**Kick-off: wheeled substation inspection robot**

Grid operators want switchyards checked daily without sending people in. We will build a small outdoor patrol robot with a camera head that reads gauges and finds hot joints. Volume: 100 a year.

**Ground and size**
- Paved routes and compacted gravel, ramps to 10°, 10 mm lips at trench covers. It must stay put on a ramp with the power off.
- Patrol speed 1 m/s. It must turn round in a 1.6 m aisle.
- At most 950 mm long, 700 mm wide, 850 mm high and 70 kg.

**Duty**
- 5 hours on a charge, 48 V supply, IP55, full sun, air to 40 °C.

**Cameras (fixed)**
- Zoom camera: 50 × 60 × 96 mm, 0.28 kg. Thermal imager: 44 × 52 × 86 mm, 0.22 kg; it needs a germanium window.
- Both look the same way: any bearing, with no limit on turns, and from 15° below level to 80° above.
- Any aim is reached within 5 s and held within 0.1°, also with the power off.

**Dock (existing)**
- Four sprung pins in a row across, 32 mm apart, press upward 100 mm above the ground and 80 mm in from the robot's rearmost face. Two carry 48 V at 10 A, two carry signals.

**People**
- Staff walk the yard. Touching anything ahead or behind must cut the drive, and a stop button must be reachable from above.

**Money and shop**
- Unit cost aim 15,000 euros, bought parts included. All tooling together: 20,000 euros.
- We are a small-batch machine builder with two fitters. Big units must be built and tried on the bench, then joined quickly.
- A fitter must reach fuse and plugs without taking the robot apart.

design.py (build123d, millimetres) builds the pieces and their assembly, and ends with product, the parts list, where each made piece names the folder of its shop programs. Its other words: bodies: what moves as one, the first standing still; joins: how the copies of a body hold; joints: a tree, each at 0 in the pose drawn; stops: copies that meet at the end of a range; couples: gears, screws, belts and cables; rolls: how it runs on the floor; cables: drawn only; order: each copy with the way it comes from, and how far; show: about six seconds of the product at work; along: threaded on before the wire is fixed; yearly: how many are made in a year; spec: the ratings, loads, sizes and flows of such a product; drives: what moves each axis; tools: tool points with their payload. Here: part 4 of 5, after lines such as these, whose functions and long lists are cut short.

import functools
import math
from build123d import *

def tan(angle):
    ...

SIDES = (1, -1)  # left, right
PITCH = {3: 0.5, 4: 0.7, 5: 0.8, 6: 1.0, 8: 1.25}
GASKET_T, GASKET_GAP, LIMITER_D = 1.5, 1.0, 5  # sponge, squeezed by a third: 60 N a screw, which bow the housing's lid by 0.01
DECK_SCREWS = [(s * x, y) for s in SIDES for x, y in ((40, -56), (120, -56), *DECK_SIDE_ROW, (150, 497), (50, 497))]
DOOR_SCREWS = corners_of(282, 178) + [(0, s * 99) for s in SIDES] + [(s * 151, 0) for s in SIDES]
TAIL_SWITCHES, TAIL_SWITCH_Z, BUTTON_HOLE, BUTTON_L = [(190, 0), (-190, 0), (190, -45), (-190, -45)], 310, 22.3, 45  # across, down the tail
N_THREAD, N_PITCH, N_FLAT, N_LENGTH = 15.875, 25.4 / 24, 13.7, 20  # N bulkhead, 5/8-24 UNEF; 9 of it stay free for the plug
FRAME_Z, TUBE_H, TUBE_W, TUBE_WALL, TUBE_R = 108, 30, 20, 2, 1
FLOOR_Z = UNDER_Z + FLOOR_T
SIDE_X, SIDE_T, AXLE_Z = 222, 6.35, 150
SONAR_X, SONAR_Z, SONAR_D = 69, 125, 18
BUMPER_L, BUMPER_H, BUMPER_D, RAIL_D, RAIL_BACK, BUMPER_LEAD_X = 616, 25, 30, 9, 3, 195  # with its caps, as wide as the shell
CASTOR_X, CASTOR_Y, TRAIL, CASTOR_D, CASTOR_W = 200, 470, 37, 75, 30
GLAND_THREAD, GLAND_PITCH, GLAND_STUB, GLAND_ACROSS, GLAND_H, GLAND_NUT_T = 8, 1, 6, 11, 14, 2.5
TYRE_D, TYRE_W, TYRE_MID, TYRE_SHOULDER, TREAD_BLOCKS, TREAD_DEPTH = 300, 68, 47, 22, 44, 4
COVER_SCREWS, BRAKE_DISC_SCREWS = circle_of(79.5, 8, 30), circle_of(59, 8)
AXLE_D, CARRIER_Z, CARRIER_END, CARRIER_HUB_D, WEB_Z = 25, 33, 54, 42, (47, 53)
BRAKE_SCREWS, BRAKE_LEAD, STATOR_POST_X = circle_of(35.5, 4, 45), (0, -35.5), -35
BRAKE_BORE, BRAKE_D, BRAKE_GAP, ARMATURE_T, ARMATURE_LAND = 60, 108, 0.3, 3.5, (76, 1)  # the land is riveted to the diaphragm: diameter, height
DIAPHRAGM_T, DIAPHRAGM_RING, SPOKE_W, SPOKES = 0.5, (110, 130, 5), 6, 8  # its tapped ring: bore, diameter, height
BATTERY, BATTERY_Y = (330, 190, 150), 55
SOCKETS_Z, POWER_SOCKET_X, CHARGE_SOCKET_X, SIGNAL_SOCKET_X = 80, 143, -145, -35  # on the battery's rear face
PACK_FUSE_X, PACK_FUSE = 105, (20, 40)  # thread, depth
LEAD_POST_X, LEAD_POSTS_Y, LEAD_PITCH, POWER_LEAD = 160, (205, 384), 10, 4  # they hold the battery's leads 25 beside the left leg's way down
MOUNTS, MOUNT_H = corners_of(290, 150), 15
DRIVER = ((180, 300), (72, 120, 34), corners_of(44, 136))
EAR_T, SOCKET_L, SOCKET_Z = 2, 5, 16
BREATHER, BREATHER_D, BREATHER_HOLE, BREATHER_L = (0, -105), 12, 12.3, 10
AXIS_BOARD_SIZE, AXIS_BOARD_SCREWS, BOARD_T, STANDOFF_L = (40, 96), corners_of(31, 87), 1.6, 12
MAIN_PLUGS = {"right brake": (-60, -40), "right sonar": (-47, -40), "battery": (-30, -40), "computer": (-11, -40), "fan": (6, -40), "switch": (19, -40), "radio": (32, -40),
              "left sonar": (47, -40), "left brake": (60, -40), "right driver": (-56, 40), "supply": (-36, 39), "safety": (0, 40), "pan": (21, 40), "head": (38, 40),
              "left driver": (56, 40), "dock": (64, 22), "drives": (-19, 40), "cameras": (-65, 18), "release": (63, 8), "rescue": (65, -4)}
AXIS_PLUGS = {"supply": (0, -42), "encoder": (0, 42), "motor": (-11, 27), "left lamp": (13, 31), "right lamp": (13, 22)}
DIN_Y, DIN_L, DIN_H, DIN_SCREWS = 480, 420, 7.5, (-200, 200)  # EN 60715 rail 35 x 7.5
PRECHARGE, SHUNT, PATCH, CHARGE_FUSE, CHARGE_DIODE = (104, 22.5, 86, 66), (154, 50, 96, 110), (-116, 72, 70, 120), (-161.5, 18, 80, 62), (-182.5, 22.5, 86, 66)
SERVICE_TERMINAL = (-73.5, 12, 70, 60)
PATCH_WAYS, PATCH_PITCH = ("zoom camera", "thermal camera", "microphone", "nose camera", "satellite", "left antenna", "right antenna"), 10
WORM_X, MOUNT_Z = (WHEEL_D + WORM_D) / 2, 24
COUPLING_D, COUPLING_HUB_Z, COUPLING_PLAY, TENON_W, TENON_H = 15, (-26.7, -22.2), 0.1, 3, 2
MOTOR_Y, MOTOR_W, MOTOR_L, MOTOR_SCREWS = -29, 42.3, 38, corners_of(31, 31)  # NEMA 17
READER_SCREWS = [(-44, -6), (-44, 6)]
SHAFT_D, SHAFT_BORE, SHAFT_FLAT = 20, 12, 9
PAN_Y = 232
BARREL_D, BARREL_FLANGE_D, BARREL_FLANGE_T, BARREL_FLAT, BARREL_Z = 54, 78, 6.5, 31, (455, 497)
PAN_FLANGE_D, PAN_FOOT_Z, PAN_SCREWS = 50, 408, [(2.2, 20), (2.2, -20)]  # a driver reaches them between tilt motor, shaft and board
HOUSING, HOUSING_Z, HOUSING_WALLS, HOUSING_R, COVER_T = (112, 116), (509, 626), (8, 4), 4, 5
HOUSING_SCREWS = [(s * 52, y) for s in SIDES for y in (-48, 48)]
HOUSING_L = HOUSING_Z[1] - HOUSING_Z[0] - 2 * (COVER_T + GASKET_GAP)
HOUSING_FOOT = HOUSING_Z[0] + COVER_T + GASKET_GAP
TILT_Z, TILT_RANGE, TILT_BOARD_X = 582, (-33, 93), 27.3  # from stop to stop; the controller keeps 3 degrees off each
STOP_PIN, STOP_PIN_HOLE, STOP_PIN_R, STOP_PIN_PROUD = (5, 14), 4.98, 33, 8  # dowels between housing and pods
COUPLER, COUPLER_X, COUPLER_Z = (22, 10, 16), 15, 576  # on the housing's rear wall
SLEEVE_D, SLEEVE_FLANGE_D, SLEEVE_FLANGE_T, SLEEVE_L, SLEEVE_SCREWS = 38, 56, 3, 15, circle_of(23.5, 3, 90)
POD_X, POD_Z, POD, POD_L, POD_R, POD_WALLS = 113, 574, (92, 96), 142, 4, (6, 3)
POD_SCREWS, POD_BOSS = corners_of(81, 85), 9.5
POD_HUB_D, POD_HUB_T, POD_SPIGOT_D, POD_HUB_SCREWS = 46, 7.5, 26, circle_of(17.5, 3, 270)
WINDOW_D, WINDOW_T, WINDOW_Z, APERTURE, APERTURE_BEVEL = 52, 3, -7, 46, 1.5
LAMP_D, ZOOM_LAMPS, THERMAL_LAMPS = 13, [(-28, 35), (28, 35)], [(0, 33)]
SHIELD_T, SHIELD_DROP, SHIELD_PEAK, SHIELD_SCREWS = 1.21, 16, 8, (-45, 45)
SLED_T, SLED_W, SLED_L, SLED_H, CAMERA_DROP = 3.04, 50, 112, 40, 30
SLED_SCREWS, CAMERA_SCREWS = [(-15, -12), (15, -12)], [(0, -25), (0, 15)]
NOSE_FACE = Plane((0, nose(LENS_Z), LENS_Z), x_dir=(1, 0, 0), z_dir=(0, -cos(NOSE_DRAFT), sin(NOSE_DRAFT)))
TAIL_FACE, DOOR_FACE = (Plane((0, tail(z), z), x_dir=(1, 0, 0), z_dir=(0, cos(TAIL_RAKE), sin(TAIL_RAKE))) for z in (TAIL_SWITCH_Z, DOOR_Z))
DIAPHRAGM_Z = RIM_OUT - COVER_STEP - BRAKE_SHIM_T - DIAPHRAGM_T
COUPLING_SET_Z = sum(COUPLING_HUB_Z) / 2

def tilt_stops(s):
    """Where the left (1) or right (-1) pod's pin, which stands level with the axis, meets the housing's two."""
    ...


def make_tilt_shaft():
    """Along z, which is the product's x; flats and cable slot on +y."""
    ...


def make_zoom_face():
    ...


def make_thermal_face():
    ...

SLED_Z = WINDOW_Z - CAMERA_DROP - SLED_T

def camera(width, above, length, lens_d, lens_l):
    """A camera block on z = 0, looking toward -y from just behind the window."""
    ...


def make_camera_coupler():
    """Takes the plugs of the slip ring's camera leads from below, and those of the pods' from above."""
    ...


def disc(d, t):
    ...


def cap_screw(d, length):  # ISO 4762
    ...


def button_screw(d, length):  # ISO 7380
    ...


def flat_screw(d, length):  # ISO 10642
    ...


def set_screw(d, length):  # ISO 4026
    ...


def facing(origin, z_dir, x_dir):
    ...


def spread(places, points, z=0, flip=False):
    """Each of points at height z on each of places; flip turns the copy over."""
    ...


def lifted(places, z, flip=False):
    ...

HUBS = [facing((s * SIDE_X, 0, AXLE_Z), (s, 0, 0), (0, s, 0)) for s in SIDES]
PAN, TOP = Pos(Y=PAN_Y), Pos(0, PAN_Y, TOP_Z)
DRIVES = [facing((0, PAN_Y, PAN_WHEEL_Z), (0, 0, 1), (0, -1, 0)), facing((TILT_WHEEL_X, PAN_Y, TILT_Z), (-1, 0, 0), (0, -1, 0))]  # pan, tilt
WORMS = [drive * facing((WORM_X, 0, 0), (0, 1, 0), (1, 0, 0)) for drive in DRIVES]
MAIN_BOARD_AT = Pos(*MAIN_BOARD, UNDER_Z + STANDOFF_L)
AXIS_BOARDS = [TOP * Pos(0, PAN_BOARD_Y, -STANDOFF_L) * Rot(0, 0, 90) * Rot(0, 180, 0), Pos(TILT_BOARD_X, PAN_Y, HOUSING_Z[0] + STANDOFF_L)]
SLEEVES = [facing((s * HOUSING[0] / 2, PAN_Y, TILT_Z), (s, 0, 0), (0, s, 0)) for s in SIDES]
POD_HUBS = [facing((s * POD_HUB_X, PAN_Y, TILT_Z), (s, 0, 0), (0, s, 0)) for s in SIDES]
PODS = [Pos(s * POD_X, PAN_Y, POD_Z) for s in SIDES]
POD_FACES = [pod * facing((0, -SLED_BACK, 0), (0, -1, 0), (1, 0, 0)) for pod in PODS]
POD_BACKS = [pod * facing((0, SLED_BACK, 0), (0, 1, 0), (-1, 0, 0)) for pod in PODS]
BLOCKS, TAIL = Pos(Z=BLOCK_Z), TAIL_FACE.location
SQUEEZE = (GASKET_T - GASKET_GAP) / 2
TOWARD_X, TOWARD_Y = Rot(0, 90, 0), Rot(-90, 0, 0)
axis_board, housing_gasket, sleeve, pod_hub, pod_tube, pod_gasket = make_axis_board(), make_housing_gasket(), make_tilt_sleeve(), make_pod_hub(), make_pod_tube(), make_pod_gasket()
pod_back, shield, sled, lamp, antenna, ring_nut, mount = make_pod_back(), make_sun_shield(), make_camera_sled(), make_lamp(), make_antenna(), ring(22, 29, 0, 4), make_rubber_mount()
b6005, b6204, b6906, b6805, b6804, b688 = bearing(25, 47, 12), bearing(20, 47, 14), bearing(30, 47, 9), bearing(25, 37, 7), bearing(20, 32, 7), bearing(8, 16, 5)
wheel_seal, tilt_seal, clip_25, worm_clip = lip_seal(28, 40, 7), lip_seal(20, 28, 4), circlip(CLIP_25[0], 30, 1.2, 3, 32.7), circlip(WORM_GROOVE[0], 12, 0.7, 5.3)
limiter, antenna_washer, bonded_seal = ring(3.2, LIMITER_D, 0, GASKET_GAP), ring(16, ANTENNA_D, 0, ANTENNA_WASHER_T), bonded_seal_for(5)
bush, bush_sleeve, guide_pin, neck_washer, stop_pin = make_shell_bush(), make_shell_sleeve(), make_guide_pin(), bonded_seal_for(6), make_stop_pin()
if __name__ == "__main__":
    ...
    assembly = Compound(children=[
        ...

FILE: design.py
        *[PAN * Pos(Z=z - SQUEEZE) * housing_gasket for z in (HOUSING_FOOT - GASKET_GAP, HOUSING_FOOT + HOUSING_L)],  # Housing gasket
        *[at * limiter for z in (HOUSING_FOOT - GASKET_GAP, HOUSING_FOOT + HOUSING_L) for at in spread(PAN, HOUSING_SCREWS, z)],  # Housing spacer
        *[at * flat_screw(3, 12) for at in spread(PAN, HOUSING_SCREWS, HOUSING_Z[0], True) + spread(PAN, HOUSING_SCREWS, HOUSING_Z[1])],  # Housing screw
        *[at * cap_screw(5, 14) for at in spread(PAN, PAN_SCREWS, HOUSING_Z[0] + COVER_T)],  # Pan screw
        PAN * Pos(COUPLER_X, (HOUSING[1] - COUPLER[1]) / 2 - HOUSING_WALLS[1], COUPLER_Z) * make_camera_coupler(),  # Camera coupler-1
        *[at * stop_pin for s, wall in zip(SIDES, SLEEVES) for at in spread(wall, tilt_stops(s), STOP_PIN_PROUD - STOP_PIN[1])],  # Housing stop pin

        *[at * stop_pin for at in spread(POD_HUBS, [(-STOP_PIN_R, 0)], -STOP_PIN_PROUD)],  # Pod stop pin
        *[at * sleeve for at in SLEEVES],  # Tilt sleeve
        *[at * flat_screw(3, 10) for at in spread(SLEEVES, SLEEVE_SCREWS, SLEEVE_FLANGE_T)],  # Sleeve screw
        *[at * b6804[0] for at in lifted(SLEEVES, -SLEEVE_L)],  # Tilt bearing inner
        *[at * b6804[1] for at in lifted(SLEEVES, -SLEEVE_L)],  # Tilt bearing outer
        *[at * tilt_seal for at in lifted(SLEEVES, SLEEVE_FLANGE_T - 4)],  # Tilt seal
        facing((0, PAN_Y, TILT_Z), (1, 0, 0), (0, 1, 0)) * make_tilt_shaft(),  # Tilt shaft-1
        *[at * pod_hub for at in POD_HUBS],  # Pod hub
        *[at * flat_screw(4, 14) for at in spread(POD_HUBS, POD_HUB_SCREWS, -POD_HUB_T, True)],  # Pod hub screw
        *[at * Pos(0, SHAFT_FLAT + 12, -POD_HUB_T / 2) * TOWARD_Y * set_screw(4, 12) for at in POD_HUBS],  # Pod set screw
        *[pod * facing((0, 0, 0), (0, -s, 0), (s, 0, 0)) * pod_tube for s, pod in zip(SIDES, PODS)],  # Pod tube
        *[at * pod_gasket for at in lifted(POD_FACES + POD_BACKS, -GASKET_GAP - SQUEEZE)],  # Pod gasket
        *[at * limiter for at in spread(POD_FACES + POD_BACKS, POD_SCREWS, -GASKET_GAP)],  # Pod spacer
        POD_FACES[0] * make_zoom_face(),  # Zoom face-1
        POD_FACES[1] * make_thermal_face(),  # Thermal face-1
        *[at * pod_back for at in POD_BACKS],  # Pod back
        *[at * flat_screw(3, 12) for at in spread(POD_FACES + POD_BACKS, POD_SCREWS, COVER_T)],  # Pod screw
        POD_FACES[0] * Pos(0, WINDOW_Z) * disc(WINDOW_D, WINDOW_T),  # Zoom window-1
        POD_FACES[1] * Pos(0, WINDOW_Z) * disc(WINDOW_D, WINDOW_T),  # Thermal window-1
        *[at * lamp for at in spread(POD_FACES[0], ZOOM_LAMPS) + spread(POD_FACES[1], THERMAL_LAMPS)],  # Lamp
        *[at * sled for at in PODS],  # Camera sled
        *[at * flat_screw(3, 8) for at in spread(POD_BACKS, SLED_SCREWS, COVER_T)],  # Sled screw
        PODS[0] * Pos(Z=SLED_Z + SLED_T) * camera(50, 30, 88, 44, 8),  # Zoom camera-1
        PODS[1] * Pos(Z=SLED_Z + SLED_T) * camera(44, 22, 56, 42, 30),  # Thermal camera-1
        *[at * button_screw(3, 8) for at in spread(PODS, CAMERA_SCREWS, SLED_Z, True)],  # Camera screw
        *[at * shield for at in lifted(PODS, POD[1] / 2)],  # Sun shield
        *[at * button_screw(3, 5) for at in spread(PODS, [(0, y) for y in SHIELD_SCREWS], POD[1] / 2 + SHIELD_T)],  # Shield screw
    ])


# ---- The product


def made(name, material, finish):
    return {name: {"folder": name.lower().replace(" ", "_"), "material": material, "finish": finish}}


def bought(name, what, finish=None, grams=None, **more):
    return {name: {"bought": what, **({"finish": finish} if finish else {}), **({"grams": grams} if grams else {}), **more}}


def thread(d, points, z0, z1, male=False, pitch=None):
    return [{"male": male, "d": d, "pitch": pitch or PITCH[d], "from": [x, y, z0], "to": [x, y, z1]} for x, y in points]


def n(name, *numbers):
    return [f"{name}-{k}" for k in numbers or (1,)]


def batch(name, count, *which):
    """The first, second ... `count` copies of a piece."""
    return [f"{name}-{count * (w - 1) + k + 1}" for w in which or (1,) for k in range(count)]


def put(copies, way=None, travel=None, **more):
    return {"put": copies, **({"from": list(way), "travel": travel} if way else {}), **more}


def group(name, steps, way=None, travel=None, **more):
    return [{"group": name, "steps": steps}, put([f"@{name}"], way, travel, **more)]


def joined(copies, other, how):
    return [[copy, other, how] for copy in copies]


def way(place, *direction):
    """A direction of `place` in the product's frame."""
    return [round(v, 4) + 0 for v in (place * Pos(*direction)).position - place.position]


def spot(place, *point):
    return [round(v, 2) + 0 for v in (place * Pos(*point)).position]


UP, DOWN, LEFT, RIGHT, FRONT, REAR = (0, 0, 1), (0, 0, -1), (1, 0, 0), (-1, 0, 0), (0, -1, 0), (0, 1, 0)
SIDE_NAMES, AXIS_NAMES = ("left", "right"), ("pan", "tilt")
SHEET, PLATE, PROFILE = "aluminium 5052-H32", "aluminium 6061-T6", "aluminium 6063-T6"
WHITE, HEAD_WHITE, DARK, SILVER, BLACK, LENS = "#f2f2f2 plastic", "#ececec paint", "#3a3a3c paint", "#9a9a9c paint", "#1c1c1c plastic", "#251230 plastic"
CASTOR, STEPPER = "swivel castor 75 x 30, plate 80 x 100, polyurethane, 70 kg", "stepper motor NEMA 17 x 38, 24 V 1.5 A, 0.42 N m"
SLIP_RING = "capsule slip ring 22 mm, 18 circuits 2 A, eight of them for two 100 Mbit Ethernet links"
OLDHAM = "Oldham coupling 15 mm, 1 N m: one hub with 5 mm bore and its through-bored acetal disc"
ARMATURE = "power-off permanent-magnet brake 24 V 12 W 20 N m: armature, riveted to its diaphragm spring"
CENTRE = [(0, 0)]

PIECES = {
    **{k: v for name in ("Lower shell", "Deck", "Left flank panel", "Right flank panel", "Flank block", "Tail block", "Apron block", "Deck ring", "Door", "Door frame") for k, v in made(name, "ASA", WHITE).items()},
    **{k: v for name in ("Floor", "Side plate", "Wheel well", "Castor beam", "Sonar box", "Bumper lug") for k, v in made(name, SHEET, DARK).items()},
    **{k: v for name in ("Sill", "Cross tube", "Front tube", "Bumper rail") for k, v in made(name, PROFILE, DARK).items()},
    **{k: v for name in ("Battery box", "Tray", "Pedestal leg", "Top plate", "Slip ring bracket", "Camera sled") for k, v in made(name, SHEET, "aluminium").items()},
    **{k: v for name in ("Stator carrier", "Pan barrel", "Worm bracket", "Tilt sleeve", "Pod hub") for k, v in made(name, PLATE, "aluminium").items()},
    **{k: v for name in ("Inner cover", "Outer cover", "Rim") for k, v in made(name, PLATE, SILVER).items()},
    **{k: v for name in ("Neck", "Housing floor", "Housing lid", "Zoom face", "Thermal face", "Pod back", "Nose bezel", "Pickup dome") for k, v in made(name, PLATE, HEAD_WHITE).items()},
    **made("Housing", PROFILE, HEAD_WHITE), **made("Pod tube", PROFILE, HEAD_WHITE), **made("Sun shield", SHEET, HEAD_WHITE),
    **made("Panel rim", SHEET, HEAD_WHITE), **made("Rear panel", SHEET, "black paint"),
    **made("Axle", "steel C45", "zinc steel"), **made("Pan shaft", "stainless steel 303", "stainless steel"), **made("Tilt shaft", "stainless steel 303", "stainless steel"),
    **made("Worm", "alloy steel 42CrMo4", "steel"), **made("Worm wheel", "phosphor bronze", "bronze"),
    **made("Contact block", "PC V0", BLACK), **made("Contact", "copper", "nickel"), **made("Contact sleeve", "copper", "nickel"),
    **made("Bearing keeper", "stainless steel 304", "stainless steel"), **made("Brake shim", "stainless steel 304", "stainless steel"), **made("Battery pad", "foam", "black rubber"),
    **made("Housing gasket", "foam", "#d8d8d8 plastic"), **made("Pod gasket", "foam", "#d8d8d8 plastic"),
    **made("Main board", "FR4", "green plastic"), **made("Axis board", "FR4", "green plastic"),

    **bought("Tyre", "foam-filled tyre 300 x 68 for a two-piece 7 inch rim, block tread", "#38383a plastic", 1900, material="rubber"),
    **bought("Wheel stator", "frameless outer-rotor motor 148 x 25, 48 V 200 W 12 N m: stator with Hall sensors", "copper", 1400),
    **bought("Magnet ring", "frameless outer-rotor motor 148 x 25, 48 V 200 W 12 N m: magnet ring", "steel", 690),
    **bought("Brake magnet", "power-off permanent-magnet brake 24 V 12 W 20 N m: magnet body", "blackened steel", 650, threads=thread(4, BRAKE_SCREWS, WEB_Z[1], WEB_Z[1] + 8)),
    **bought("Brake disc", ARMATURE, "steel", 185),
    **bought("Brake spring", ARMATURE, "blackened steel", 170, threads=thread(4, BRAKE_DISC_SCREWS, DIAPHRAGM_Z + DIAPHRAGM_T, DIAPHRAGM_Z - DIAPHRAGM_RING[2])),
    **bought("Wheel code ring", "magnetic code ring 56 x 66 x 6, 4096 counts", BLACK, 25),
    **bought("Wheel encoder head", "magnetic encoder read head 5 V", BLACK, 6),
    **bought("Wheel seal", "lip seal 28 x 40 x 7", "black rubber", 6, material="rubber NBR"),
    **bought("Pan seal", "lip seal 50 x 62 x 7", "black rubber", 10, material="rubber NBR"),
    **bought("Tilt seal", "lip seal 20 x 28 x 4", "black rubber", 2, material="rubber NBR"),
    **{k: v for name, size in (("Inboard", "6005"), ("Outboard", "6204"), ("Lower pan", "6805"), ("Tilt", "6804")) for part in ("inner", "outer")
       for k, v in bought(f"{name} bearing {part}", f"BEARING {size}").items()},
    **bought("Upper pan bearing inner", "sealed ball bearing 6906-2RS, 30 x 47 x 9", "steel", 15),
    **bought("Upper pan bearing outer", "sealed ball bearing 6906-2RS, 30 x 47 x 9", "steel", 33),
    **{k: v for name, what, masses in (("Worm", "flanged ball bearing F688-2RS, 8 x 16 x 5", (1.3, 3.2)), ("Butt", "sealed ball bearing 6701-2RS, 12 x 18 x 4", (1.1, 2)))
       for part, grams in zip(("inner", "outer"), masses) for k, v in bought(f"{name} bearing {part}", what, "steel", grams).items()},
    **bought("Coupling hub", OLDHAM, "aluminium", 2, threads=[{"male": False, "d": 3, "pitch": PITCH[3], "from": [COUPLING_D / 2, 0, COUPLING_SET_Z], "to": [2.5, 0, COUPLING_SET_Z]}]),
    **bought("Coupling disc", OLDHAM, BLACK, 0.6, material="acetal (POM)"),
    **bought("Bearing shim", "shim ring DIN 988 37 x 47, picked from 0.1 to 1", "steel", 2.6),
    **bought("Key", "parallel key DIN 6885 A 8 x 7 x 20", "steel", 8),
    **bought("Axle circlip", "circlip DIN 471 25 x 1.2", "blackened steel", 2, material="spring steel"),
    **bought("Pan circlip", "circlip DIN 471 25 x 1.2", "blackened steel", 2, material="spring steel"),
    **bought("Barrel circlip", "circlip DIN 472 37 x 1.5", "blackened steel", 4, material="spring steel"),
    **bought("Worm clip", "DIN6799 6"),
    **bought("Pan spring", "wave spring washer 32 x 36.5, free height 3, 60 N at 2", "steel", 1, material="spring steel"),
    **bought("Castor plate", CASTOR, "zinc steel", 250), **bought("Castor fork", CASTOR, "zinc steel", 270), **bought("Castor wheel", CASTOR, "#404042 plastic", 160),
    **bought("Safety edge", "safety edge 25 x 30 x 616, 8k2, for C-rail", "#303032 plastic", 253, material="rubber EPDM"),
    **bought("Edge cap", "end cap for a 25 x 30 rubber profile", "#303032 plastic", 4, material="rubber EPDM"),
    **bought("Sonar", "ultrasonic range sensor M18, 5 V, IP67", BLACK, 15, threads=thread(SONAR_D, CENTRE, 0, -26, True, 1)),
    **bought("Sonar nut", "knurled ring nut M18 x 1", BLACK, 2, threads=thread(SONAR_D, CENTRE, 0, 4, pitch=1)),
    **bought("Cable gland", "cable gland M8 x 1 for leads of 2 to 4, with O-ring and strain relief, IP68", "nickel", 6, threads=thread(GLAND_THREAD, CENTRE, 0, -GLAND_STUB, True, GLAND_PITCH)),
    **bought("Gland nut", "lock nut M8 x 1", "nickel", 1, threads=thread(GLAND_THREAD, CENTRE, 0, GLAND_NUT_T, pitch=GLAND_PITCH)),
    **bought("Cable bush", "screw-in polyamide cable bush M8 x 1", BLACK, 0.5, threads=thread(GLAND_THREAD, CENTRE, 0, -GLAND_STUB, True, GLAND_PITCH)),
    **bought("Lead post", "polyamide stand-off cable clip, 80 high, for two leads of 4, M4 stud", BLACK, 6, threads=thread(4, CENTRE, 0, -6, True)),
    **bought("Tube grommet", "push-in grommet for an 8 mm hole, wall 2", "black rubber", 0.5, material="rubber EPDM"),
    **bought("Arch seal", "self-adhesive sponge strip 10 x 6", "black rubber", 5, material="EPDM foam"),
    **bought("Floor seal", "self-adhesive sponge strip 6 x 5", "black rubber", 6, material="EPDM foam"),
    **{k: v for name, grams in (("Apron", 2), ("Door", 3), ("Deck", 7)) for k, v in bought(f"{name} seal", "self-adhesive sponge strip 6 x 4", "black rubber", grams, material="EPDM foam").items()},
    **bought("Neck ring", "O-ring 140 x 2.5", "black rubber", 3, material="rubber EPDM"),
    **bought("Antenna washer", "sealing washer 16 x 20 x 1", "black rubber", 0.2, material="rubber EPDM"),
    **bought("Bonded seal", "bonded sealing washer M5, 5.7 x 10 x 1, stainless ring with EPDM lip", "stainless steel", 0.3, material="rubber EPDM"),
    **bought("Neck washer", "bonded sealing washer M6, 6.7 x 11 x 1, stainless ring with EPDM lip", "stainless steel", 0.4, material="rubber EPDM"),
    **bought("Shell bush", "flanged rubber bush 7 x 13 x 18", "black rubber", 1, material="rubber EPDM"),
    **bought("Shell sleeve", "flanged spacer sleeve 5.3 x 7 x 8, flange 18 x 1", "stainless steel", 3),
    **bought("Guide pin", "cone-nosed locating pin 8 x 24 with M5 stud", "stainless steel", 8, threads=thread(5, CENTRE, 0, -6, True)),
    **bought("Contact washer", "conical spring washer DIN 6796 M5", "stainless steel", 0.7),
    **bought("Rotor bush", "silicone sleeve 7.5 x 12.4 x 7", "#d8d8d8 plastic", 0.6, material="silicone"),
    **{k: v for name in ("Housing", "Pod") for k, v in bought(f"{name} spacer", "spacer washer 3.2 x 5 x 1", "stainless steel", 0.1).items()},
    **bought("Ring terminal", "crimp ring terminal M5, bent up", "nickel", 1.5),
    **bought("Tube cap", "ribbed tube insert 30 x 20", "#303032 plastic", 4, material="LDPE"),
    **bought("Battery", "LiFePO4 battery 48 V 30 Ah with protection board, thermistor, fuse socket and remote on-off loop", "#24407a plastic", 14000,
             threads=[{"male": False, "d": PACK_FUSE[0], "pitch": 1.5, "from": [PACK_FUSE_X, BATTERY[1] / 2, SOCKETS_Z], "to": [PACK_FUSE_X, BATTERY[1] / 2 - PACK_FUSE[1], SOCKETS_Z]}]),
    **bought("Battery fuse", "screw cap M20 x 1.5 with fuse 80 V DC 50 A", BLACK, 30, threads=thread(PACK_FUSE[0], CENTRE, 0, 2 - PACK_FUSE[1], True, 1.5)),
    **bought("Rubber mount", "rubber mount 15 x 15, M4 inside both ends", "black rubber", 8, threads=thread(4, CENTRE, 0, 6.5) + thread(4, CENTRE, MOUNT_H, MOUNT_H - 6.5)),
    **bought("Computer", "fanless computer 24 V 35 W with inertial sensor and RTK satellite receiver", "#505058 paint", 1300),
    **bought("Radio", "wireless bridge 5 GHz 24 V 8 W", "#c8c8c8 paint", 200),
    **bought("Ethernet switch", "Ethernet switch, 5 ports, 24 V 3 W", "#405068 paint", 180),
    **bought("Servo driver", "servo driver 48 V 15 A, 30 A peak, CAN, safe torque off", "black paint", 380),
    **bought("Fan", "fan 80 x 25, 24 V 2 W", BLACK, 80), **bought("Fan spacer", "spacer sleeve 4.5 x 8 x 15", "aluminium", 1.4),
    **bought("Breather", "screw-in membrane vent M12 x 1.5 with its seal, IP67", BLACK, 2, threads=thread(BREATHER_D, CENTRE, 0, BREATHER_L, True, 1.5)),
    **bought("Breather nut", "polyamide lock nut M12 x 1.5", BLACK, 1, threads=thread(BREATHER_D, CENTRE, 0, 5, pitch=1.5)),
    **bought("DIN rail", "DIN rail 35 x 7.5 x 420", "zinc steel", 140),
    **bought("Return terminal", "clip-on distribution terminal 60 V 63 A", "#3060b0 plastic", 45),
    **bought("Fuse holder", "clip-on fuse holder with fuse 60 V 40 A", "#d0d0d0 plastic", 80),
    **bought("Contactor", "clip-on contactor 60 V DC 63 A, coil 24 V 3 W", "#c0c0c0 plastic", 260),
    **bought("Safety relay", "clip-on safety relay 24 V 2 W, two channels, edge inputs, three 6 A contacts and a potential-free signalling contact", "#e8c000 plastic", 180),
    **bought("Converter", "clip-on DC converter 48 V to 24 V 150 W", "#8890a0 plastic", 300),
    **bought("Precharge relay", "clip-on precharge relay 60 V with 22 ohm resistor and delayed contact, coil 24 V 1 W", "#c0c0c0 plastic", 120),
    **bought("Shunt regulator", "clip-on shunt regulator 58 V, 200 W while braking, with its resistor and thermal cut-out", "#8890a0 paint", 480),
    **bought("Patch module", "clip-on patch module with seven keyed couplers: two RJ45, USB, audio, three coaxial", "#d0d0d0 plastic", 155),
    **bought("Service terminal", "clip-on terminal with keyed plugs on top, 4 poles, 60 V 20 A", "#d0d0d0 plastic", 35),
    **bought("Charge fuse holder", "clip-on fuse holder with fuse 60 V 15 A", "#d0d0d0 plastic", 80),
    **bought("Charge diode", "clip-on ideal diode 60 V 20 A, two inputs", "#8890a0 plastic", 90),
    **bought("Camera coupler", "self-adhesive coupler for two keyed 10-pin micro plugs", BLACK, 4),
    **bought("Satellite antenna", "self-adhesive dual-band RTK antenna 50 x 14, 3.3 V", BLACK, 45),
    **bought("Stepper", STEPPER, "blackened steel", 275, threads=thread(3, MOTOR_SCREWS, 0, -4.5)), **bought("Stepper shaft", STEPPER, "steel", 7),
    **bought("Axis code ring", "absolute magnetic code ring 32 x 40 x 4, 17 bit", BLACK, 10),
    **bought("Axis encoder head", "absolute encoder read head 3.3 V", BLACK, 10, threads=thread(4, READER_SCREWS, MOUNT_Z, MOUNT_Z - 8)),
    **bought("Slip ring body", SLIP_RING, BLACK, 30), **bought("Slip ring rotor", SLIP_RING, "brass", 15),
    **bought("Zoom camera", "zoom camera block 1080p 30x, 24 V 5 W", "#303030 paint", 280, threads=thread(3, CAMERA_SCREWS, 0, 6)),
    **bought("Thermal camera", "thermal imager 640 x 512, 24 V 3 W", "#303030 paint", 220, threads=thread(3, CAMERA_SCREWS, 0, 6)),
    **bought("Zoom window", "coated glass window 52 x 3", LENS, 16, material="glass"), **bought("Thermal window", "coated germanium window 52 x 3", LENS, 34, material="glass"),
    **bought("Lamp", "sealed LED spot 13 mm, 24 V 1 W", LENS, 6),
    **bought("Nose window", "tinted glass window 50 x 3", "#101410 plastic", 15, material="glass"),
    **bought("Nose camera", "wide-angle navigation camera, USB 5 V 2 W", BLACK, 70),
    **bought("Microphone", "weatherproof microphone 20 mm, 5 V", BLACK, 10),
    **bought("Antenna", "glass-fibre rod antenna 5 GHz, 20 x 300, N bulkhead", BLACK, 110, threads=thread(N_THREAD, CENTRE, 0, -N_LENGTH, True, N_PITCH)),
    **bought("Antenna nut", "bulkhead nut 5/8-24", "nickel", 5, threads=thread(N_THREAD, CENTRE, 0, 4, pitch=N_PITCH)),
    **bought("Stop button", "emergency stop button 22 mm, 2 NC, 24 V 3 A, IP65", "#c01818 plastic", 45, threads=thread(22, CENTRE, 0, -22, True, 1)),
    **bought("Reset button", "push button 22 mm, 1 NO, 24 V 3 A, IP65", "#2050b0 plastic", 30, threads=thread(22, CENTRE, 0, -22, True, 1)),
    **bought("Release button", "push button 22 mm, 3 NO, 24 V 3 A, IP65", "#e8c000 plastic", 40, threads=thread(22, CENTRE, 0, -22, True, 1)),
    **bought("Service socket", "keyed panel socket 22 mm with screw cap, 4 poles, 60 V 15 A, IP67", BLACK, 35, threads=thread(22, CENTRE, 0, -22, True, 1)),
    **bought("Main switch", "battery isolating switch with knob and auxiliary contact, 60 V 40 A, IP65", BLACK, 65, threads=thread(22, CENTRE, 0, 9, True, 1)),
    **bought("Ring nut", "knurled ring nut M22 x 1", BLACK, 3, threads=thread(22, CENTRE, 0, 4, pitch=1)),
    **bought("Cover screw", "ISO10642 M4x14", "blackened steel"), **bought("Brake disc screw", "ISO10642 M4x12", "blackened steel"),
    **bought("Pickup screw", "ISO4762 M3x12", "blackened steel"), **bought("Panel screw", "ISO7380 M4x16", "blackened steel"),
    **{name: {"bought": size, "finish": "stainless steel"} for size, names in {
        "ISO4762 M3x6": ("Board screw", "Slip ring screw"), "ISO4762 M3x8": ("Wheel encoder screw", "Stepper screw", "Nose screw"), "ISO4017 M5x16": ("Tilt bracket screw",),
        "ISO4762 M4x10": ("Slip ring bracket screw",), "ISO4762 M4x12": ("Brake screw",), "ISO4762 M4x45": ("Fan screw",), "ISO4762 M5x10": ("Foot screw",),
        "ISO4762 M5x16": ("Shell screw",), "ISO4762 M5x14": ("Barrel screw", "Pan screw"), "ISO4762 M5x30": ("Contact block screw",), "ISO4762 M6x20": ("Neck screw",),
        "ISO4762 M8x14": ("Castor screw",), "ISO4762 M8x16": ("Axle screw",),
        "ISO7380 M3x5": ("Shield screw",), "ISO7380 M3x6": ("Keeper screw",), "ISO7380 M3x8": ("Camera screw",), "ISO7380 M4x8": ("Driver screw", "Rail screw", "Mount screw", "Tray screw"),
        "ISO7380 M4x10": ("Deck screw",), "ISO7380 M5x5": ("Hub plug",), "ISO7380 M5x12": ("Bumper screw",), "ISO7380 M5x14": ("Bracket screw",),
        "ISO10642 M3x8": ("Sled screw",), "ISO10642 M3x10": ("Sleeve screw",), "ISO10642 M3x12": ("Housing screw", "Pod screw"),
        "ISO10642 M4x14": ("Axis encoder screw", "Pod hub screw", "Door screw"), "ISO10642 M5x16": ("Top plate screw",),
        "ISO10642 M5x50": ("Contact screw",), "ISO4026 M3x4": ("Coupling set screw",), "ISO4026 M5x6": ("Wheel set screw",), "ISO4026 M4x12": ("Pod set screw",),
        "ISO4032 M3": ("Pickup nut",), "ISO4032 M5": ("Contact nut",), "CLINCH M4": ("Floor nut M4", "Tray nut"), "CLINCH M5": ("Floor nut M5", "Leg nut"),
        "STANDOFF M3x12": ("Standoff",), "ISO2338 5x14": ("Housing stop pin", "Pod stop pin")}.items() for name in names},
    **bought("Shell insert", "INSERT M5x8"), **bought("Small insert", "INSERT M4x6"),
}


def both(name, k):
    return [f"{name} inner-{k}", f"{name} outer-{k}"]


def of(k, *names):
    return [f"{name}-{k}" for name in names]


def wheel_body(k):
    return (of(k, "Rim", "Tyre", "Magnet ring", "Inner cover", "Outer cover", "Brake spring", "Brake shim", "Bearing shim", "Wheel code ring", "Wheel seal", "Inboard bearing outer", "Outboard bearing outer", "Hub plug")
            + batch("Cover screw", 8, k, k + 2) + batch("Brake disc screw", 8, k))


def worm_body(k):
    return of(k, "Worm", "Worm bearing inner", "Butt bearing inner", "Worm clip", "Coupling disc", "Coupling hub", "Coupling set screw", "Stepper shaft")


def worm_wheel_parts(k):
    return of(k, "Worm wheel", "Wheel set screw", "Axis code ring")


BODIES = {
    "frame": n("Floor"),
    **{f"{side} wheel": wheel_body(k) for k, side in enumerate(SIDE_NAMES, 1)},
    **{f"{side} armature": n("Brake disc", k) for k, side in enumerate(SIDE_NAMES, 1)},
    **{f"{side} castor fork": n("Castor fork", k) for k, side in enumerate(SIDE_NAMES, 1)},
    **{f"{side} castor wheel": n("Castor wheel", k) for k, side in enumerate(SIDE_NAMES, 1)},
    "head": worm_wheel_parts(1) + of(1, "Pan shaft", "Pan circlip", "Lower pan bearing inner", "Upper pan bearing inner", "Slip ring rotor", "Rotor bush", "Housing", "Housing floor", "Housing lid")
    + of(2, "Worm bracket", "Bearing keeper", "Worm bearing outer", "Butt bearing outer", "Stepper", "Axis encoder head", "Axis board", "Breather", "Breather nut") + batch("Standoff", 4, 3) + batch("Board screw", 4, 3) + batch("Stepper screw", 4, 2)
    + [c for name in ("Keeper screw", "Axis encoder screw") for c in batch(name, 2, 2)] + batch("Housing screw", 8) + batch("Housing spacer", 8) + batch("Pan screw", 2) + batch("Sleeve screw", 6)
    + batch("Housing stop pin", 4) + n("Tilt bracket screw", 1, 2) + n("Bonded seal", 5, 6) + n("Camera coupler")
    + [c for k in (1, 2) for c in of(k, "Housing gasket", "Tilt sleeve", "Tilt bearing outer", "Tilt seal")],
    "pods": worm_wheel_parts(2) + of(1, "Tilt shaft", "Zoom face", "Thermal face", "Zoom window", "Thermal window", "Zoom camera", "Thermal camera")
    + [c for k in (1, 2) for c in of(k, "Tilt bearing inner", "Pod hub", "Pod set screw", "Pod stop pin", "Pod tube", "Pod back", "Camera sled", "Sun shield")]
    + batch("Pod hub screw", 6) + batch("Pod screw", 16) + batch("Pod spacer", 16) + batch("Lamp", 3) + [c for name in ("Pod gasket", "Sled screw", "Camera screw", "Shield screw") for c in batch(name, 4)],
    "pan worm": worm_body(1),
    "tilt worm": worm_body(2),
}

SHELL_BLOCKS = batch("Flank block", 4) + batch("Tail block", 2) + batch("Apron block", 2)
DECK_INSERTS = batch("Small insert", len(DOOR_SCREWS + DECK_SCREWS))[len(DOOR_SCREWS):]
RAIL_UNITS = ("Charge diode", "Charge fuse holder", "Patch module", "Service terminal", "Converter", "Safety relay", "Contactor", "Fuse holder", "Return terminal", "Precharge relay", "Shunt regulator")
JOINS = [
    # Screws in metal are set with thread lock, which also seals those that pass a wall; it has no entry here
    # TIG fillet welds: stitched under the floor, continuous where they close the body
    *joined(n("Sill", 1, 2) + n("Cross tube", 1, 2) + n("Front tube") + n("Side plate", 1, 2) + n("Sonar box") + n("Bumper lug", 1, 2), "Floor-1", "weld"),
    *[join for k in (1, 2) for join in joined(n("Cross tube", 1, 2) + n("Castor beam"), f"Sill-{k}", "weld") + joined(n("Front tube") + n("Cross tube") + n("Wheel well", k), f"Side plate-{k}", "weld")],
    *joined(n("Wheel well", 1, 2), "Floor-1", "weld"),
    *joined(n("Bumper lug", 3, 4), "Cross tube-2", "weld"),
    *joined(batch("Floor nut M5", 8) + batch("Floor nut M4", 16) + batch("Standoff", 4), "Floor-1", "press"),
    *joined(batch("Standoff", 4, 2), "Top plate-1", "press"), *joined(batch("Standoff", 4, 3), "Housing floor-1", "press"), *joined(batch("Tray nut", 8), "Tray-1", "press"),
    *joined(n("Tube grommet", 1, 2), "Cross tube-2", "press"), ["Pan circlip-1", "Pan shaft-1", "snap"], ["Barrel circlip-1", "Pan barrel-1", "snap"],
    *joined(of(1, *RAIL_UNITS), "DIN rail-1", "clamp"),
    *joined(of(1, "Left flank panel", "Right flank panel", "Door frame", "Apron seal") + SHELL_BLOCKS, "Lower shell-1", "glue"),
    ["Deck ring-1", "Deck-1", "glue"], ["Deck seal-1", "Deck ring-1", "glue"], ["Door seal-1", "Door-1", "glue"], ["Floor seal-1", "Floor-1", "glue"],
    *joined(batch("Small insert", 8), "Door frame-1", "press"), *joined(DECK_INSERTS, "Deck ring-1", "press"),
    *joined(of(1, "Pan shaft", "Slip ring rotor"), "Rotor bush-1", "press"),
    *[join for name, count in (("Housing", 2), ("Pod", 4)) for k in range(1, count + 1) for join in joined(batch(f"{name} spacer", 4, k), f"{name} gasket-{k}", "press")],
    *joined(of(1, "Pickup dome", "Panel rim"), "Deck-1", "glue"), ["Rear panel-1", "Panel rim-1", "glue"], ["Nose bezel-1", "Lower shell-1", "glue"], ["Housing floor-1", "Pan shaft-1", "glue"],
    *joined(n("Floor") + n("Side plate", 1, 2) + n("Wheel well", 1, 2) + n("Bumper lug", 1, 2), "Bumper rail-1", "glue"), ["Contact block-1", "Floor-1", "glue"],
    *[join for k in (1, 2) for join in (
        *joined(of(k, "Inner cover", "Outer cover"), f"Rim-{k}", "glue"), *joined(n("Pod tube", k) + n("Tilt shaft"), f"Pod hub-{k}", "glue"), [f"Tilt sleeve-{k}", "Housing-1", "glue"],
        [*of(k, "Axle", "Side plate"), "glue"])],
    # Bonded or pressed for good
    *[[f"Shell insert-{k}", block_, "press"] for k, block_ in enumerate(SHELL_BLOCKS, 1)],
    ["Nose window-1", "Nose bezel-1", "glue"], ["Microphone-1", "Pickup dome-1", "glue"], ["Battery pad-1", "Battery box-1", "glue"], ["Pan seal-1", "Neck-1", "press"],
    *joined(n("Zoom window") + n("Lamp", 1, 2), "Zoom face-1", "glue"), *joined(n("Thermal window") + n("Lamp", 3), "Thermal face-1", "glue"),
    *joined(of(1, "Lower pan bearing inner", "Upper pan bearing inner"), "Pan shaft-1", "press"), *joined(batch("Housing stop pin", 4), "Housing-1", "press"),
    *joined(batch("Contact sleeve", 4), "Contact block-1", "glue"), ["Satellite antenna-1", "Deck-1", "glue"], ["Camera coupler-1", "Housing-1", "glue"],
    *[join for k in (1, 2) for join in (
        *joined(n("Tube cap", k, k + 2), f"Sill-{k}", "press"), *joined(batch("Leg nut", 2, k, k + 2), f"Pedestal leg-{k}", "press"), [f"Tilt bearing inner-{k}", "Tilt shaft-1", "press"],
        *joined(batch("Edge cap", 2, k), f"Safety edge-{k}", "glue"), [*of(k, "Arch seal", "Wheel well"), "glue"],
        *[[*of(k, a, b), how] for a, b, how in (
            ("Safety edge", "Bumper rail", "press"), ("Axle circlip", "Axle", "snap"), ("Tyre", "Rim", "press"), ("Magnet ring", "Rim", "glue"), ("Wheel stator", "Stator carrier", "glue"),
            ("Wheel code ring", "Inner cover", "glue"), ("Wheel seal", "Inner cover", "press"), ("Inboard bearing outer", "Inner cover", "press"), ("Stator carrier", "Axle", "glue"),
            ("Outboard bearing outer", "Outer cover", "press"), ("Pod stop pin", "Pod tube", "press"), ("Axis code ring", "Worm wheel", "glue"),
            ("Worm bearing inner", "Worm", "press"), ("Butt bearing inner", "Worm", "press"), ("Tilt seal", "Tilt sleeve", "press"))])],
]

JOINTS = [
    *[joint for side, s in zip(SIDE_NAMES, SIDES) for joint in (
        {"name": f"{side} wheel", "type": "hinge", "on": "frame", "moves": f"{side} wheel", "at": [s * (SIDE_X + TYRE_MID), 0, AXLE_Z], "axis": [1, 0, 0]},
        {"name": f"{side} brake", "type": "slide", "on": f"{side} wheel", "moves": f"{side} armature", "at": [s * (SIDE_X + DIAPHRAGM_Z), 0, AXLE_Z], "axis": [-s, 0, 0], "range": [0, BRAKE_GAP]},
        {"name": f"{side} swivel", "type": "hinge", "on": "frame", "moves": f"{side} castor fork", "at": [s * CASTOR_X, CASTOR_Y, FRAME_Z - 15], "axis": [0, 0, 1]},
        {"name": f"{side} castor", "type": "hinge", "on": f"{side} castor fork", "moves": f"{side} castor wheel", "at": [s * CASTOR_X, CASTOR_Y + TRAIL, CASTOR_D / 2], "axis": [1, 0, 0]})],
    {"name": "pan", "type": "hinge", "on": "frame", "moves": "head", "at": [0, PAN_Y, BARREL_Z[1]], "axis": [0, 0, 1]},
    {"name": "tilt", "type": "hinge", "on": "head", "moves": "pods", "at": [0, PAN_Y, TILT_Z], "axis": [-1, 0, 0], "range": list(TILT_RANGE)},
    *[{"name": f"{axis} worm", "type": "hinge", "on": on, "moves": f"{axis} worm", "at": spot(at, 0, 0, 0), "axis": way(at, 0, 0, 1)} for axis, on, at in zip(AXIS_NAMES, ("frame", "head"), WORMS)],
]


def hub_steps(k):
    """The outboard bearing is first tried on the axle. A depth gauge reads it and the brake magnet from the rim's face, and its seat and the armature from the outer cover's.

    That gives both shims. Closed, the hub must turn freely with 24 V on its brake, and hold 20 N m without.
    """
    out, back, side = way(HUBS[k - 1], 0, 0, 1), way(HUBS[k - 1], 0, 0, -1), SIDE_NAMES[k - 1]
    cover = [put(n("Inner cover", k)), put(both("Inboard bearing", k), out, 20), put(n("Wheel seal", k), back, 15), put(n("Wheel code ring", k), out, 15)]
    core = [put(n("Stator carrier", k)), put(n("Wheel stator", k), back, 40), put(n("Wheel encoder head", k), back, 30), put(batch("Wheel encoder screw", 2, k), back, 30),
            put(n("Brake magnet", k), out, 20), put(batch("Brake screw", 4, k), back, 40)]
    rotor = [put(n("Rim", k)), put(n("Magnet ring", k), back, 40), put(n("Tyre", k), back, 80)]
    lid = [put(n("Outer cover", k)), put(n("Bearing shim", k), back, 20), put(both("Outboard bearing", k), back, 20), put(n("Brake shim", k), back, 25),
           put(of(k, "Brake spring", "Brake disc"), back, 25), put(batch("Brake disc screw", 8, k), out, 20)]
    return [
        *group(f"{side} hub motor", [
            put(n("Axle", k)), *group(f"{side} inner cover", cover, out, 70), put(n("Key", k), way(HUBS[k - 1], 1, 0, 0), 10), *group(f"{side} stator", core, out, 60),
            put(n("Axle circlip", k), out, 25), *group(f"{side} rim", rotor, out, 75), put(batch("Cover screw", 8, k), back, 20),
            *group(f"{side} outer cover", lid, out, 30), put(batch("Cover screw", 8, k + 2) + n("Hub plug", k), out, 20)], out, 70),
        *[put(batch("Axle screw", 2, 2 * k - 1 + low), path=[[60 * v for v in back], [0, 0, rise]]) for low, rise in enumerate((200, -100))],
    ]


def worm_steps(k):
    """The worm turns freely in its own bearings before the motor goes on.

    Drive and wheel then run in as a pair on the bench: an hour each way in oil, under a torque that rises to the rated one, which takes 0.055 off each flank of the wheel.
    They are washed, greased and kept together; only then is the mesh set, 0.16 closer.
    """
    axis, out, back = AXIS_NAMES[k - 1], way(WORMS[k - 1], 0, 0, 1), way(WORMS[k - 1], 0, 0, -1)
    spindle = [put(n("Worm", k)), put(both("Butt bearing", k), back, 10)]
    motor = [put(of(k, "Stepper", "Stepper shaft")), put(of(k, "Coupling hub", "Coupling disc"), out, 25), put(n("Coupling set screw", k), way(WORMS[k - 1], 1, 0, 0), 10)]
    return [put(n("Worm bracket", k)), *group(f"{axis} spindle and bearing", spindle, back, 60), put(both("Worm bearing", k), out, 10),
            put(n("Worm clip", k), way(WORMS[k - 1], -1, 0, 0), 15), put(n("Bearing keeper", k), out, 10), put(batch("Keeper screw", 2, k), out, 10),
            *group(f"{axis} motor", motor, back, 25), put(batch("Stepper screw", 4, k), out, 60)]


def sealed(screws, washers, out, travel):
    """Each screw gets its washers first."""
    back = [-v for v in out]
    return [step for screw_, *rings in zip(screws, *washers) for step in group(f"sealed {screw_}", [put([screw_]), *[put([ring_], back, 25) for ring_ in rings]], out, travel)]


def worm_wheel_steps(k):
    return [put(n("Worm wheel", k)), put(n("Axis code ring", k), way(DRIVES[k - 1], 0, 0, 1), 10)]


def sleeve_steps(k):
    out = way(SLEEVES[k - 1], 0, 0, 1)
    return [*group(f"{SIDE_NAMES[k - 1]} sleeve", [put(n("Tilt sleeve", k)), put(n("Tilt seal", k), out, 10)], out, 45), put(batch("Sleeve screw", 3, k), out, 15)]


def gasket_steps(name, k, out):
    """The spacers stop the screws at a squeeze of a third."""
    return group(f"{name} gasket {k}", [put(n(f"{name} gasket", k)), put(batch(f"{name} spacer", 4, k), out, 5)], out, 15)


def pod_steps(k, kind, lamps):
    """The pod goes on the shaft with its back open; the leads are drawn through, and the camera is plugged in before its sled slides home."""
    out, back = way(POD_HUBS[k - 1], 0, 0, 1), way(POD_HUBS[k - 1], 0, 0, -1)
    face = [put(n(f"{kind} face")), put(n(f"{kind} window"), REAR, 10), put(lamps, REAR, 15)]
    sled_ = [put(n("Camera sled", k)), put(n(f"{kind} camera"), UP, 50), put(batch("Camera screw", 2, k), DOWN, 10), put(n("Pod back", k), REAR, 10), put(batch("Sled screw", 2, k), REAR, 12)]
    return [
        *group(f"{kind} pod", [
            put(n("Pod tube", k)), put(of(k, "Pod hub", "Pod stop pin"), back, 15), put(batch("Pod hub screw", 3, k), back, 20),
            *gasket_steps("Pod", k, FRONT), *group(f"{kind} front", face, FRONT, 20), put(batch("Pod screw", 4, k), FRONT, 20),
            put(n("Sun shield", k), UP, 25), put(batch("Shield screw", 2, k), UP, 10)], out, 25),
        put(n("Pod set screw", k), UP, 45),
        *gasket_steps("Pod", k + 2, REAR), *group(f"{kind} sled", sled_, REAR, 140), put(batch("Pod screw", 4, k + 2), REAR, 20),
    ]


NOSE_OUT, NOSE_IN, TAIL_OUT, TAIL_IN = (way(face.location, 0, 0, s) for face in (NOSE_FACE, TAIL_FACE) for s in (1, -1))
PAN_STEPS = [
    put(n("Top plate")), put(batch("Standoff", 4, 2), UP, 15),
    *group("pan spindle", [put(n("Pan barrel")), put(n("Barrel circlip"), UP, 40), *group("pan shaft", [put(n("Pan shaft")), put(both("Upper pan bearing", 1), DOWN, 95)], UP, 95),
                           put(n("Pan spring"), DOWN, 60), put(both("Lower pan bearing", 1), DOWN, 60), put(n("Pan circlip"), DOWN, 50), put(n("Rotor bush"), DOWN, 12)], UP, 55),
    put(batch("Barrel screw", 4), UP, 20), *group("pan wheel", worm_wheel_steps(1), DOWN, 40), put(n("Wheel set screw", 1), LEFT, 20),
    *group("pan worm drive", worm_steps(1), FRONT, 50), put(batch("Bracket screw", 2), UP, 20), put(n("Axis encoder head", 1), REAR, 15), put(batch("Axis encoder screw", 2), UP, 20),
    put(n("Slip ring bracket"), DOWN, 50), put(batch("Slip ring bracket screw", 2), DOWN, 15), put(of(1, "Slip ring body", "Slip ring rotor"), DOWN, 20), put(batch("Slip ring screw", 3), DOWN, 12),
    put(n("Axis board", 1), DOWN, 20), put(batch("Board screw", 4, 2), DOWN, 12),
]
UPPER_STEPS = [
    *PAN_STEPS,
    *[step for k in (1, 2) for step in group(f"{SIDE_NAMES[k - 1]} leg", [put(n("Pedestal leg", k)), put(batch("Leg nut", 2, k), DOWN, 10), put(batch("Leg nut", 2, k + 2), UP, 10)], DOWN, 60)],
    put(batch("Top plate screw", 4), UP, 20),
    *group("deck", [put(n("Deck")), *group("deck ring", [put(n("Deck ring")), put(DECK_INSERTS + n("Deck seal"), DOWN, 12)], DOWN, 30),
                    put(n("Pickup dome"), UP, 25), put(n("Microphone") + batch("Pickup screw", 4), UP, 25), put(batch("Pickup nut", 4) + n("Satellite antenna"), DOWN, 10)], UP, 140),
    *group("neck", [put(n("Neck")), put(n("Pan seal"), UP, 12), put(n("Neck ring"), DOWN, 6)], UP, 55), *sealed(batch("Neck screw", 4), [batch("Neck washer", 4)], UP, 50),
    put(n("Panel rim") + n("Antenna washer", 1, 2), UP, 20),
    *group("rear panel", [put(n("Rear panel")), put(n("Stop button"), UP, 50), put(n("Ring nut", 5), DOWN, 50)], UP, 55), put(batch("Panel screw", 4), UP, 20),
    put(n("Antenna", 1, 2), UP, 25), put(n("Antenna nut", 1, 2), DOWN, 25),
]
SHELL_STEPS = [
    put(n("Lower shell")), put(n("Left flank panel"), RIGHT, 40), put(n("Right flank panel"), LEFT, 40),
    *[step for k, block_ in enumerate(SHELL_BLOCKS, 1) for step in group(f"shell block {k}", [put([block_]), put(n("Shell insert", k), DOWN, 12)], DOWN, 60)],
    *group("door frame", [put(n("Door frame")), put(batch("Small insert", 8), TAIL_OUT, 12)], path=[[40 * v for v in TAIL_IN], [0, 0, -260]]), put(n("Apron seal"), DOWN, 10),
    put(n("Nose bezel"), NOSE_OUT, 30), put(n("Nose window"), NOSE_OUT, 15), put(n("Nose camera"), NOSE_IN, 20), put(batch("Nose screw", 3), path=[[60 * v for v in NOSE_IN], [0, 0, -220]]),
    put(n("Main switch"), TAIL_IN, 25), put(of(1, "Reset button", "Release button", "Service socket", "Ring nut"), TAIL_OUT, 50), put(n("Ring nut", 2, 3, 4), TAIL_IN, 45),
]
# The head is built, wired and tried on the bench; with its lid off, two screws and three plugs join it to the robot.
HEAD_STEPS = [
    put(n("Housing floor")), put(batch("Standoff", 4, 3), DOWN, 15), *gasket_steps("Housing", 1, UP),
    *group("housing", [put(n("Housing")), put(batch("Housing stop pin", 2), LEFT, 15), put(batch("Housing stop pin", 2, 2), RIGHT, 15),
                       put(n("Breather", 2), REAR, 15), put(n("Breather nut", 2), FRONT, 10)], UP, 15), put(batch("Housing screw", 4), DOWN, 15),
    put(n("Axis board", 2), UP, 110), put(batch("Board screw", 4, 3), UP, 110), put(n("Camera coupler"), path=[[0, -3, 0], [0, 0, 50]]),
    *group("tilt worm drive", worm_steps(2), path=[[3, 0, 0], [0, 0, 110]]), *sealed(n("Tilt bracket screw", 1, 2), [n("Bonded seal", 5, 6)], RIGHT, 20),
    *group("tilt wheel", worm_wheel_steps(2), path=[[0, 14, 0], [0, 0, 70]]), *group("tilt shaft", [put(n("Tilt shaft")), put(both("Tilt bearing", 1), LEFT, 40)], LEFT, 140),
    put(both("Tilt bearing", 2), RIGHT, 40), *sleeve_steps(1), *sleeve_steps(2), put(n("Wheel set screw", 2), UP, 40),
    put(n("Axis encoder head", 2), path=[[0, 3, 0], [0, 0, 60]]), put(batch("Axis encoder screw", 2, 2), RIGHT, 20),
    *pod_steps(1, "Zoom", n("Lamp", 1, 2)), *pod_steps(2, "Thermal", n("Lamp", 3)),
]
# Every lead between body and chassis ends on the DIN rail or the main board's rear half, within 250 of the door's middle, and is plugged once the body is down.
# Twelve screws under the floor free the body, which lifts off with the head on it.
ORDER = [
    put(n("Floor")), put(batch("Floor nut M5", 6) + batch("Floor nut M4", 16) + batch("Standoff", 4), DOWN, 14), put(n("Floor nut M5", 7, 8), UP, 15),
    put(n("Cross tube", 1, 2) + n("Front tube"), DOWN, 40), put(n("Sill", 1, 2), DOWN, 40), put(n("Castor beam"), DOWN, 30), put(n("Sonar box"), DOWN, 40),
    put(n("Side plate", 1), LEFT, 50), put(n("Side plate", 2), RIGHT, 50), put(n("Wheel well", 1), LEFT, 30), put(n("Wheel well", 2), RIGHT, 30),
    put(n("Bumper lug", 1, 2), UP, 30), put(n("Bumper lug", 3, 4), REAR, 20),

    put(n("Breather"), DOWN, 45), put(n("Breather nut") + batch("Cable gland", 3) + batch("Shell bush", 8), UP, 15), put(batch("Gland nut", 3), DOWN, 35),
    put(n("Tube cap", 1, 2) + n("Sonar", 1, 2), FRONT, 30), put(n("Sonar nut", 1, 2), REAR, 28), put(n("Tube grommet", 1), FRONT, 10), put(n("Tube cap", 3, 4) + n("Tube grommet", 2), REAR, 20),
    put(n("Arch seal", 1), LEFT, 30), put(n("Arch seal", 2), RIGHT, 30), put(n("Floor seal") + n("Guide pin", 1, 2), UP, 10),
    *hub_steps(1), *hub_steps(2),
    *[step for k in (1, 2) for step in (put(of(k, "Castor plate", "Castor fork", "Castor wheel"), DOWN, 30), put(batch("Castor screw", 4, k), DOWN, 90))],
    *[step for k, out, back, entry in ((1, FRONT, REAR, "Cable gland-4"), (2, REAR, FRONT, "Cable bush-1")) for step in (
        *group(f"bumper rail {k}", [put(n("Bumper rail", k)), put([entry], back, 10)], out, 20), put(batch("Bumper screw", 4, k), out, 20), put(n("Safety edge", k), LEFT, BUMPER_L + 10),
        put(n("Edge cap", 2 * k - 1), LEFT, 15), put(n("Edge cap", 2 * k), RIGHT, 15))],
    *group("charging contacts", [put(n("Contact block")), put(batch("Contact sleeve", 4), UP, 40), put(batch("Contact", 4), DOWN, 10), put(batch("Contact screw", 4), DOWN, 55),
                                 put(batch("Ring terminal", 4), UP, 12), put(batch("Contact washer", 4), UP, 15), put(batch("Contact nut", 4), UP, 15)], DOWN, 55),
    put(batch("Contact block screw", 2), DOWN, 50),
    put(batch("Fan spacer", 4) + n("Servo driver", 1, 2) + n("Main board"), UP, 40), put(n("Fan"), UP, 40), put(batch("Fan screw", 4) + batch("Driver screw", 8) + batch("Board screw", 4), UP, 50),
    *group("switchgear", [put(n("DIN rail")), *[put(n(name), LEFT, DIN_L) for name in RAIL_UNITS]], UP, 40), put(n("Rail screw", 1, 2), UP, 20),
    put(n("Lead post", 1, 2), UP, 40), *group("battery", [put(n("Battery")), put(n("Battery fuse"), REAR, 45)], UP, 200),
    *group("battery box", [put(n("Battery box")), put(batch("Rubber mount", 4), UP, 20), put(batch("Mount screw", 4) + n("Battery pad"), DOWN, 160)], UP, 200), put(batch("Foot screw", 4), UP, 20),
    *group("electronics tray", [put(n("Tray")), put(batch("Tray nut", 8), DOWN, 10), put(of(1, "Computer", "Radio", "Ethernet switch"), UP, 30), put(batch("Tray screw", 8), UP, 20)], UP, 40),
    put(batch("Mount screw", 4, 2), UP, 20),
    *group("body", [*SHELL_STEPS, *group("upper body", UPPER_STEPS, UP, 340), put(batch("Deck screw", len(DECK_SCREWS)), DOWN, 15)], UP, 400),
    *sealed(batch("Foot screw", 4, 2), [batch("Bonded seal", 4)], DOWN, 20), put(batch("Shell bush", 8, 2), DOWN, 10), put(batch("Shell sleeve", 8), DOWN, 12), put(batch("Shell screw", 8), DOWN, 20),
    *group("door", [put(n("Door")), put(n("Door seal"), TAIL_IN, 10)], TAIL_OUT, 20), put(batch("Door screw", 8), TAIL_OUT, 20),
    *group("head", HEAD_STEPS, UP, 20), put(batch("Pan screw", 2), UP, 120),
    *gasket_steps("Housing", 2, UP), put(n("Housing lid"), UP, 10), put(batch("Housing screw", 4, 2), UP, 15),
]

# ---- Harness
# Leads are drawn taut, without their plugs, ties and service loops, or the potting that grips them in the axles


def run(body, d, points):
    """Points and directions of a cable along straight runs, each corner bent at 3.2 diameters."""
    points = [Vector(p) for p in points]
    ways = [(b - a).normalized() for a, b in zip(points, points[1:])]
    marks = [(points[0], ways[0])]
    for corner, a, b in zip(points[1:], ways, ways[1:]):
        back = max(3.2 * tan(a.get_angle(b) / 2), 2) * d
        marks += [(corner - a * back, a), (corner + b * back, b)]
    marks.append((points[-1], ways[-1]))
    marks = [m for m, last in zip(marks, [None] + marks) if not last or (m[0] - last[0]).length > 0.5]
    return [[body, [round(v, 1) + 0 for v in p], [round(v, 3) + 0 for v in w]] for p, w in marks]


def cable(d, *points, body="frame", colour="black", then=()):
    """`then` goes on in the pods, after a free loop over the tilt shaft."""
    return {"d": d, "finish": f"{colour} rubber", "through": run(body, d, points) + (run("pods", d, then) if then else [])}


def drop(name, z, dy=0):
    """From height z down into a plug of the main board."""
    x, y, top = spot(MAIN_BOARD_AT, *MAIN_PLUGS[name], BOARD_T)
    return [(x, y + dy, z), (x, y + dy, top)]


def axis_drop(k, name, height):
    return [spot(AXIS_BOARDS[k], *AXIS_PLUGS[name], BOARD_T + z) for z in (height, 0)]


def terminal(unit, end, z, y, dx=0):
    """Out of the front (-1) or rear (1) of a rail unit, as far as y."""
    return [(unit[0] + dx, DIN_Y + end * unit[2] / 2, z), (unit[0] + dx, y, z)]


def port(unit, end, x, y, z):
    """From y into the sockets on the front (-1) or rear (1) of a cased unit."""
    (_, middle), (_, width, _), _ = unit
    return [(x, y, z), (x, middle + (unit is not DRIVER) * BATTERY_Y + end * (width / 2 + SOCKET_L), z)]


def tail_terminal(x, fall):
    return [spot(TAIL_FACE.location, x, 9 + v, -37) for v in (fall, 0)]


def tail_lead(at, dx=0, length=30):
    """Straight out of the end of a button or socket in the tail."""
    return [spot(TAIL, at[0] + dx, at[1], -BUTTON_L - z) for z in (0, length)]


def serviced(dy, z):
    """From height z down into a plug of the service terminal."""
    return [(SERVICE_TERMINAL[0], DIN_Y + dy, h) for h in (z, FLOOR_Z + SERVICE_TERMINAL[3])]


def power_lead(s):
    """The battery's plus (-1) or minus (1) lead, from its socket through both posts."""
    x, lane = (at + s * LEAD_PITCH / 2 for at in (POWER_SOCKET_X, LEAD_POST_X))
    return [(x, BATTERY_BACK + 12, PACK_Z), (x, BATTERY_BACK + 21, PACK_Z), (lane, LEAD_POSTS_Y[0] - 13, PACK_Z), (lane, 415 + 4.5 * (s + 1), PACK_Z)]


def patched(name, d, chassis, body, colour="black"):
    """Two leads that meet in the patch module: the chassis's at its front, the body's on top, facing the door."""
    k = PATCH_WAYS.index(name)
    x, lane, top = PATCH[0] + PATCH_PITCH * ((len(PATCH_WAYS) - 1) / 2 - k), 390 + 5 * k, FLOOR_Z + PATCH[3]
    return [cable(d, *chassis, (x, lane, chassis[-1][2]), *terminal(PATCH, -1, top - 30, lane, x - PATCH[0])[::-1], colour=colour),
            cable(d, (x, DIN_Y, top), (x, DIN_Y, body[0][2]), *body, colour=colour)]


def hub_leads(s, side, hub):
    """Motor, encoder and brake leads: through the axle's slot and bore, then aft along the side plate."""
    x, low = s * DRIVER[0][0], FLOOR_Z + SOCKET_Z
    inside = lambda *points: [spot(hub, *p) for p in points]
    phase, signal = s * 198 + 3, s * 198 - 3
    return [
        cable(5, *inside((STATOR_POST_X, 0, 43.5), (2.3, 0, 43.5), (2.3, 0, s * phase - SIDE_X)), (phase, 40, AXLE_Z), (phase, 90, low), (phase, 180, low), *port(DRIVER, -1, x + 10 * s + 3, 215, low), colour="orange"),
        cable(2, *inside((-3.5, 31, 37.6), (-27, 20, 37.6), (-27, 1.3, 37.6), (-2.6, 1.3, 37.6), (-2.6, 1.3, s * signal - SIDE_X)), (signal, 40, AXLE_Z + 1.3), (signal, 90, low), (signal, 180, low),
              *port(DRIVER, -1, x + 10 * s - 3, 215, low)),
        cable(2, *inside((*BRAKE_LEAD, WEB_Z[1]), (*BRAKE_LEAD, 37.6), (-27, -20, 37.6), (-27, -1.3, 37.6), (-2.6, -1.3, 37.6), (-2.6, -1.3, s * signal - SIDE_X)), (signal, 170, AXLE_Z - 1.3),
              (s * 60, 170, AXLE_Z - 1.3), (s * 60, 260, AXLE_Z - 1.3), (s * 60, 295, 172), *drop(f"{side} brake", 172)),
    ]
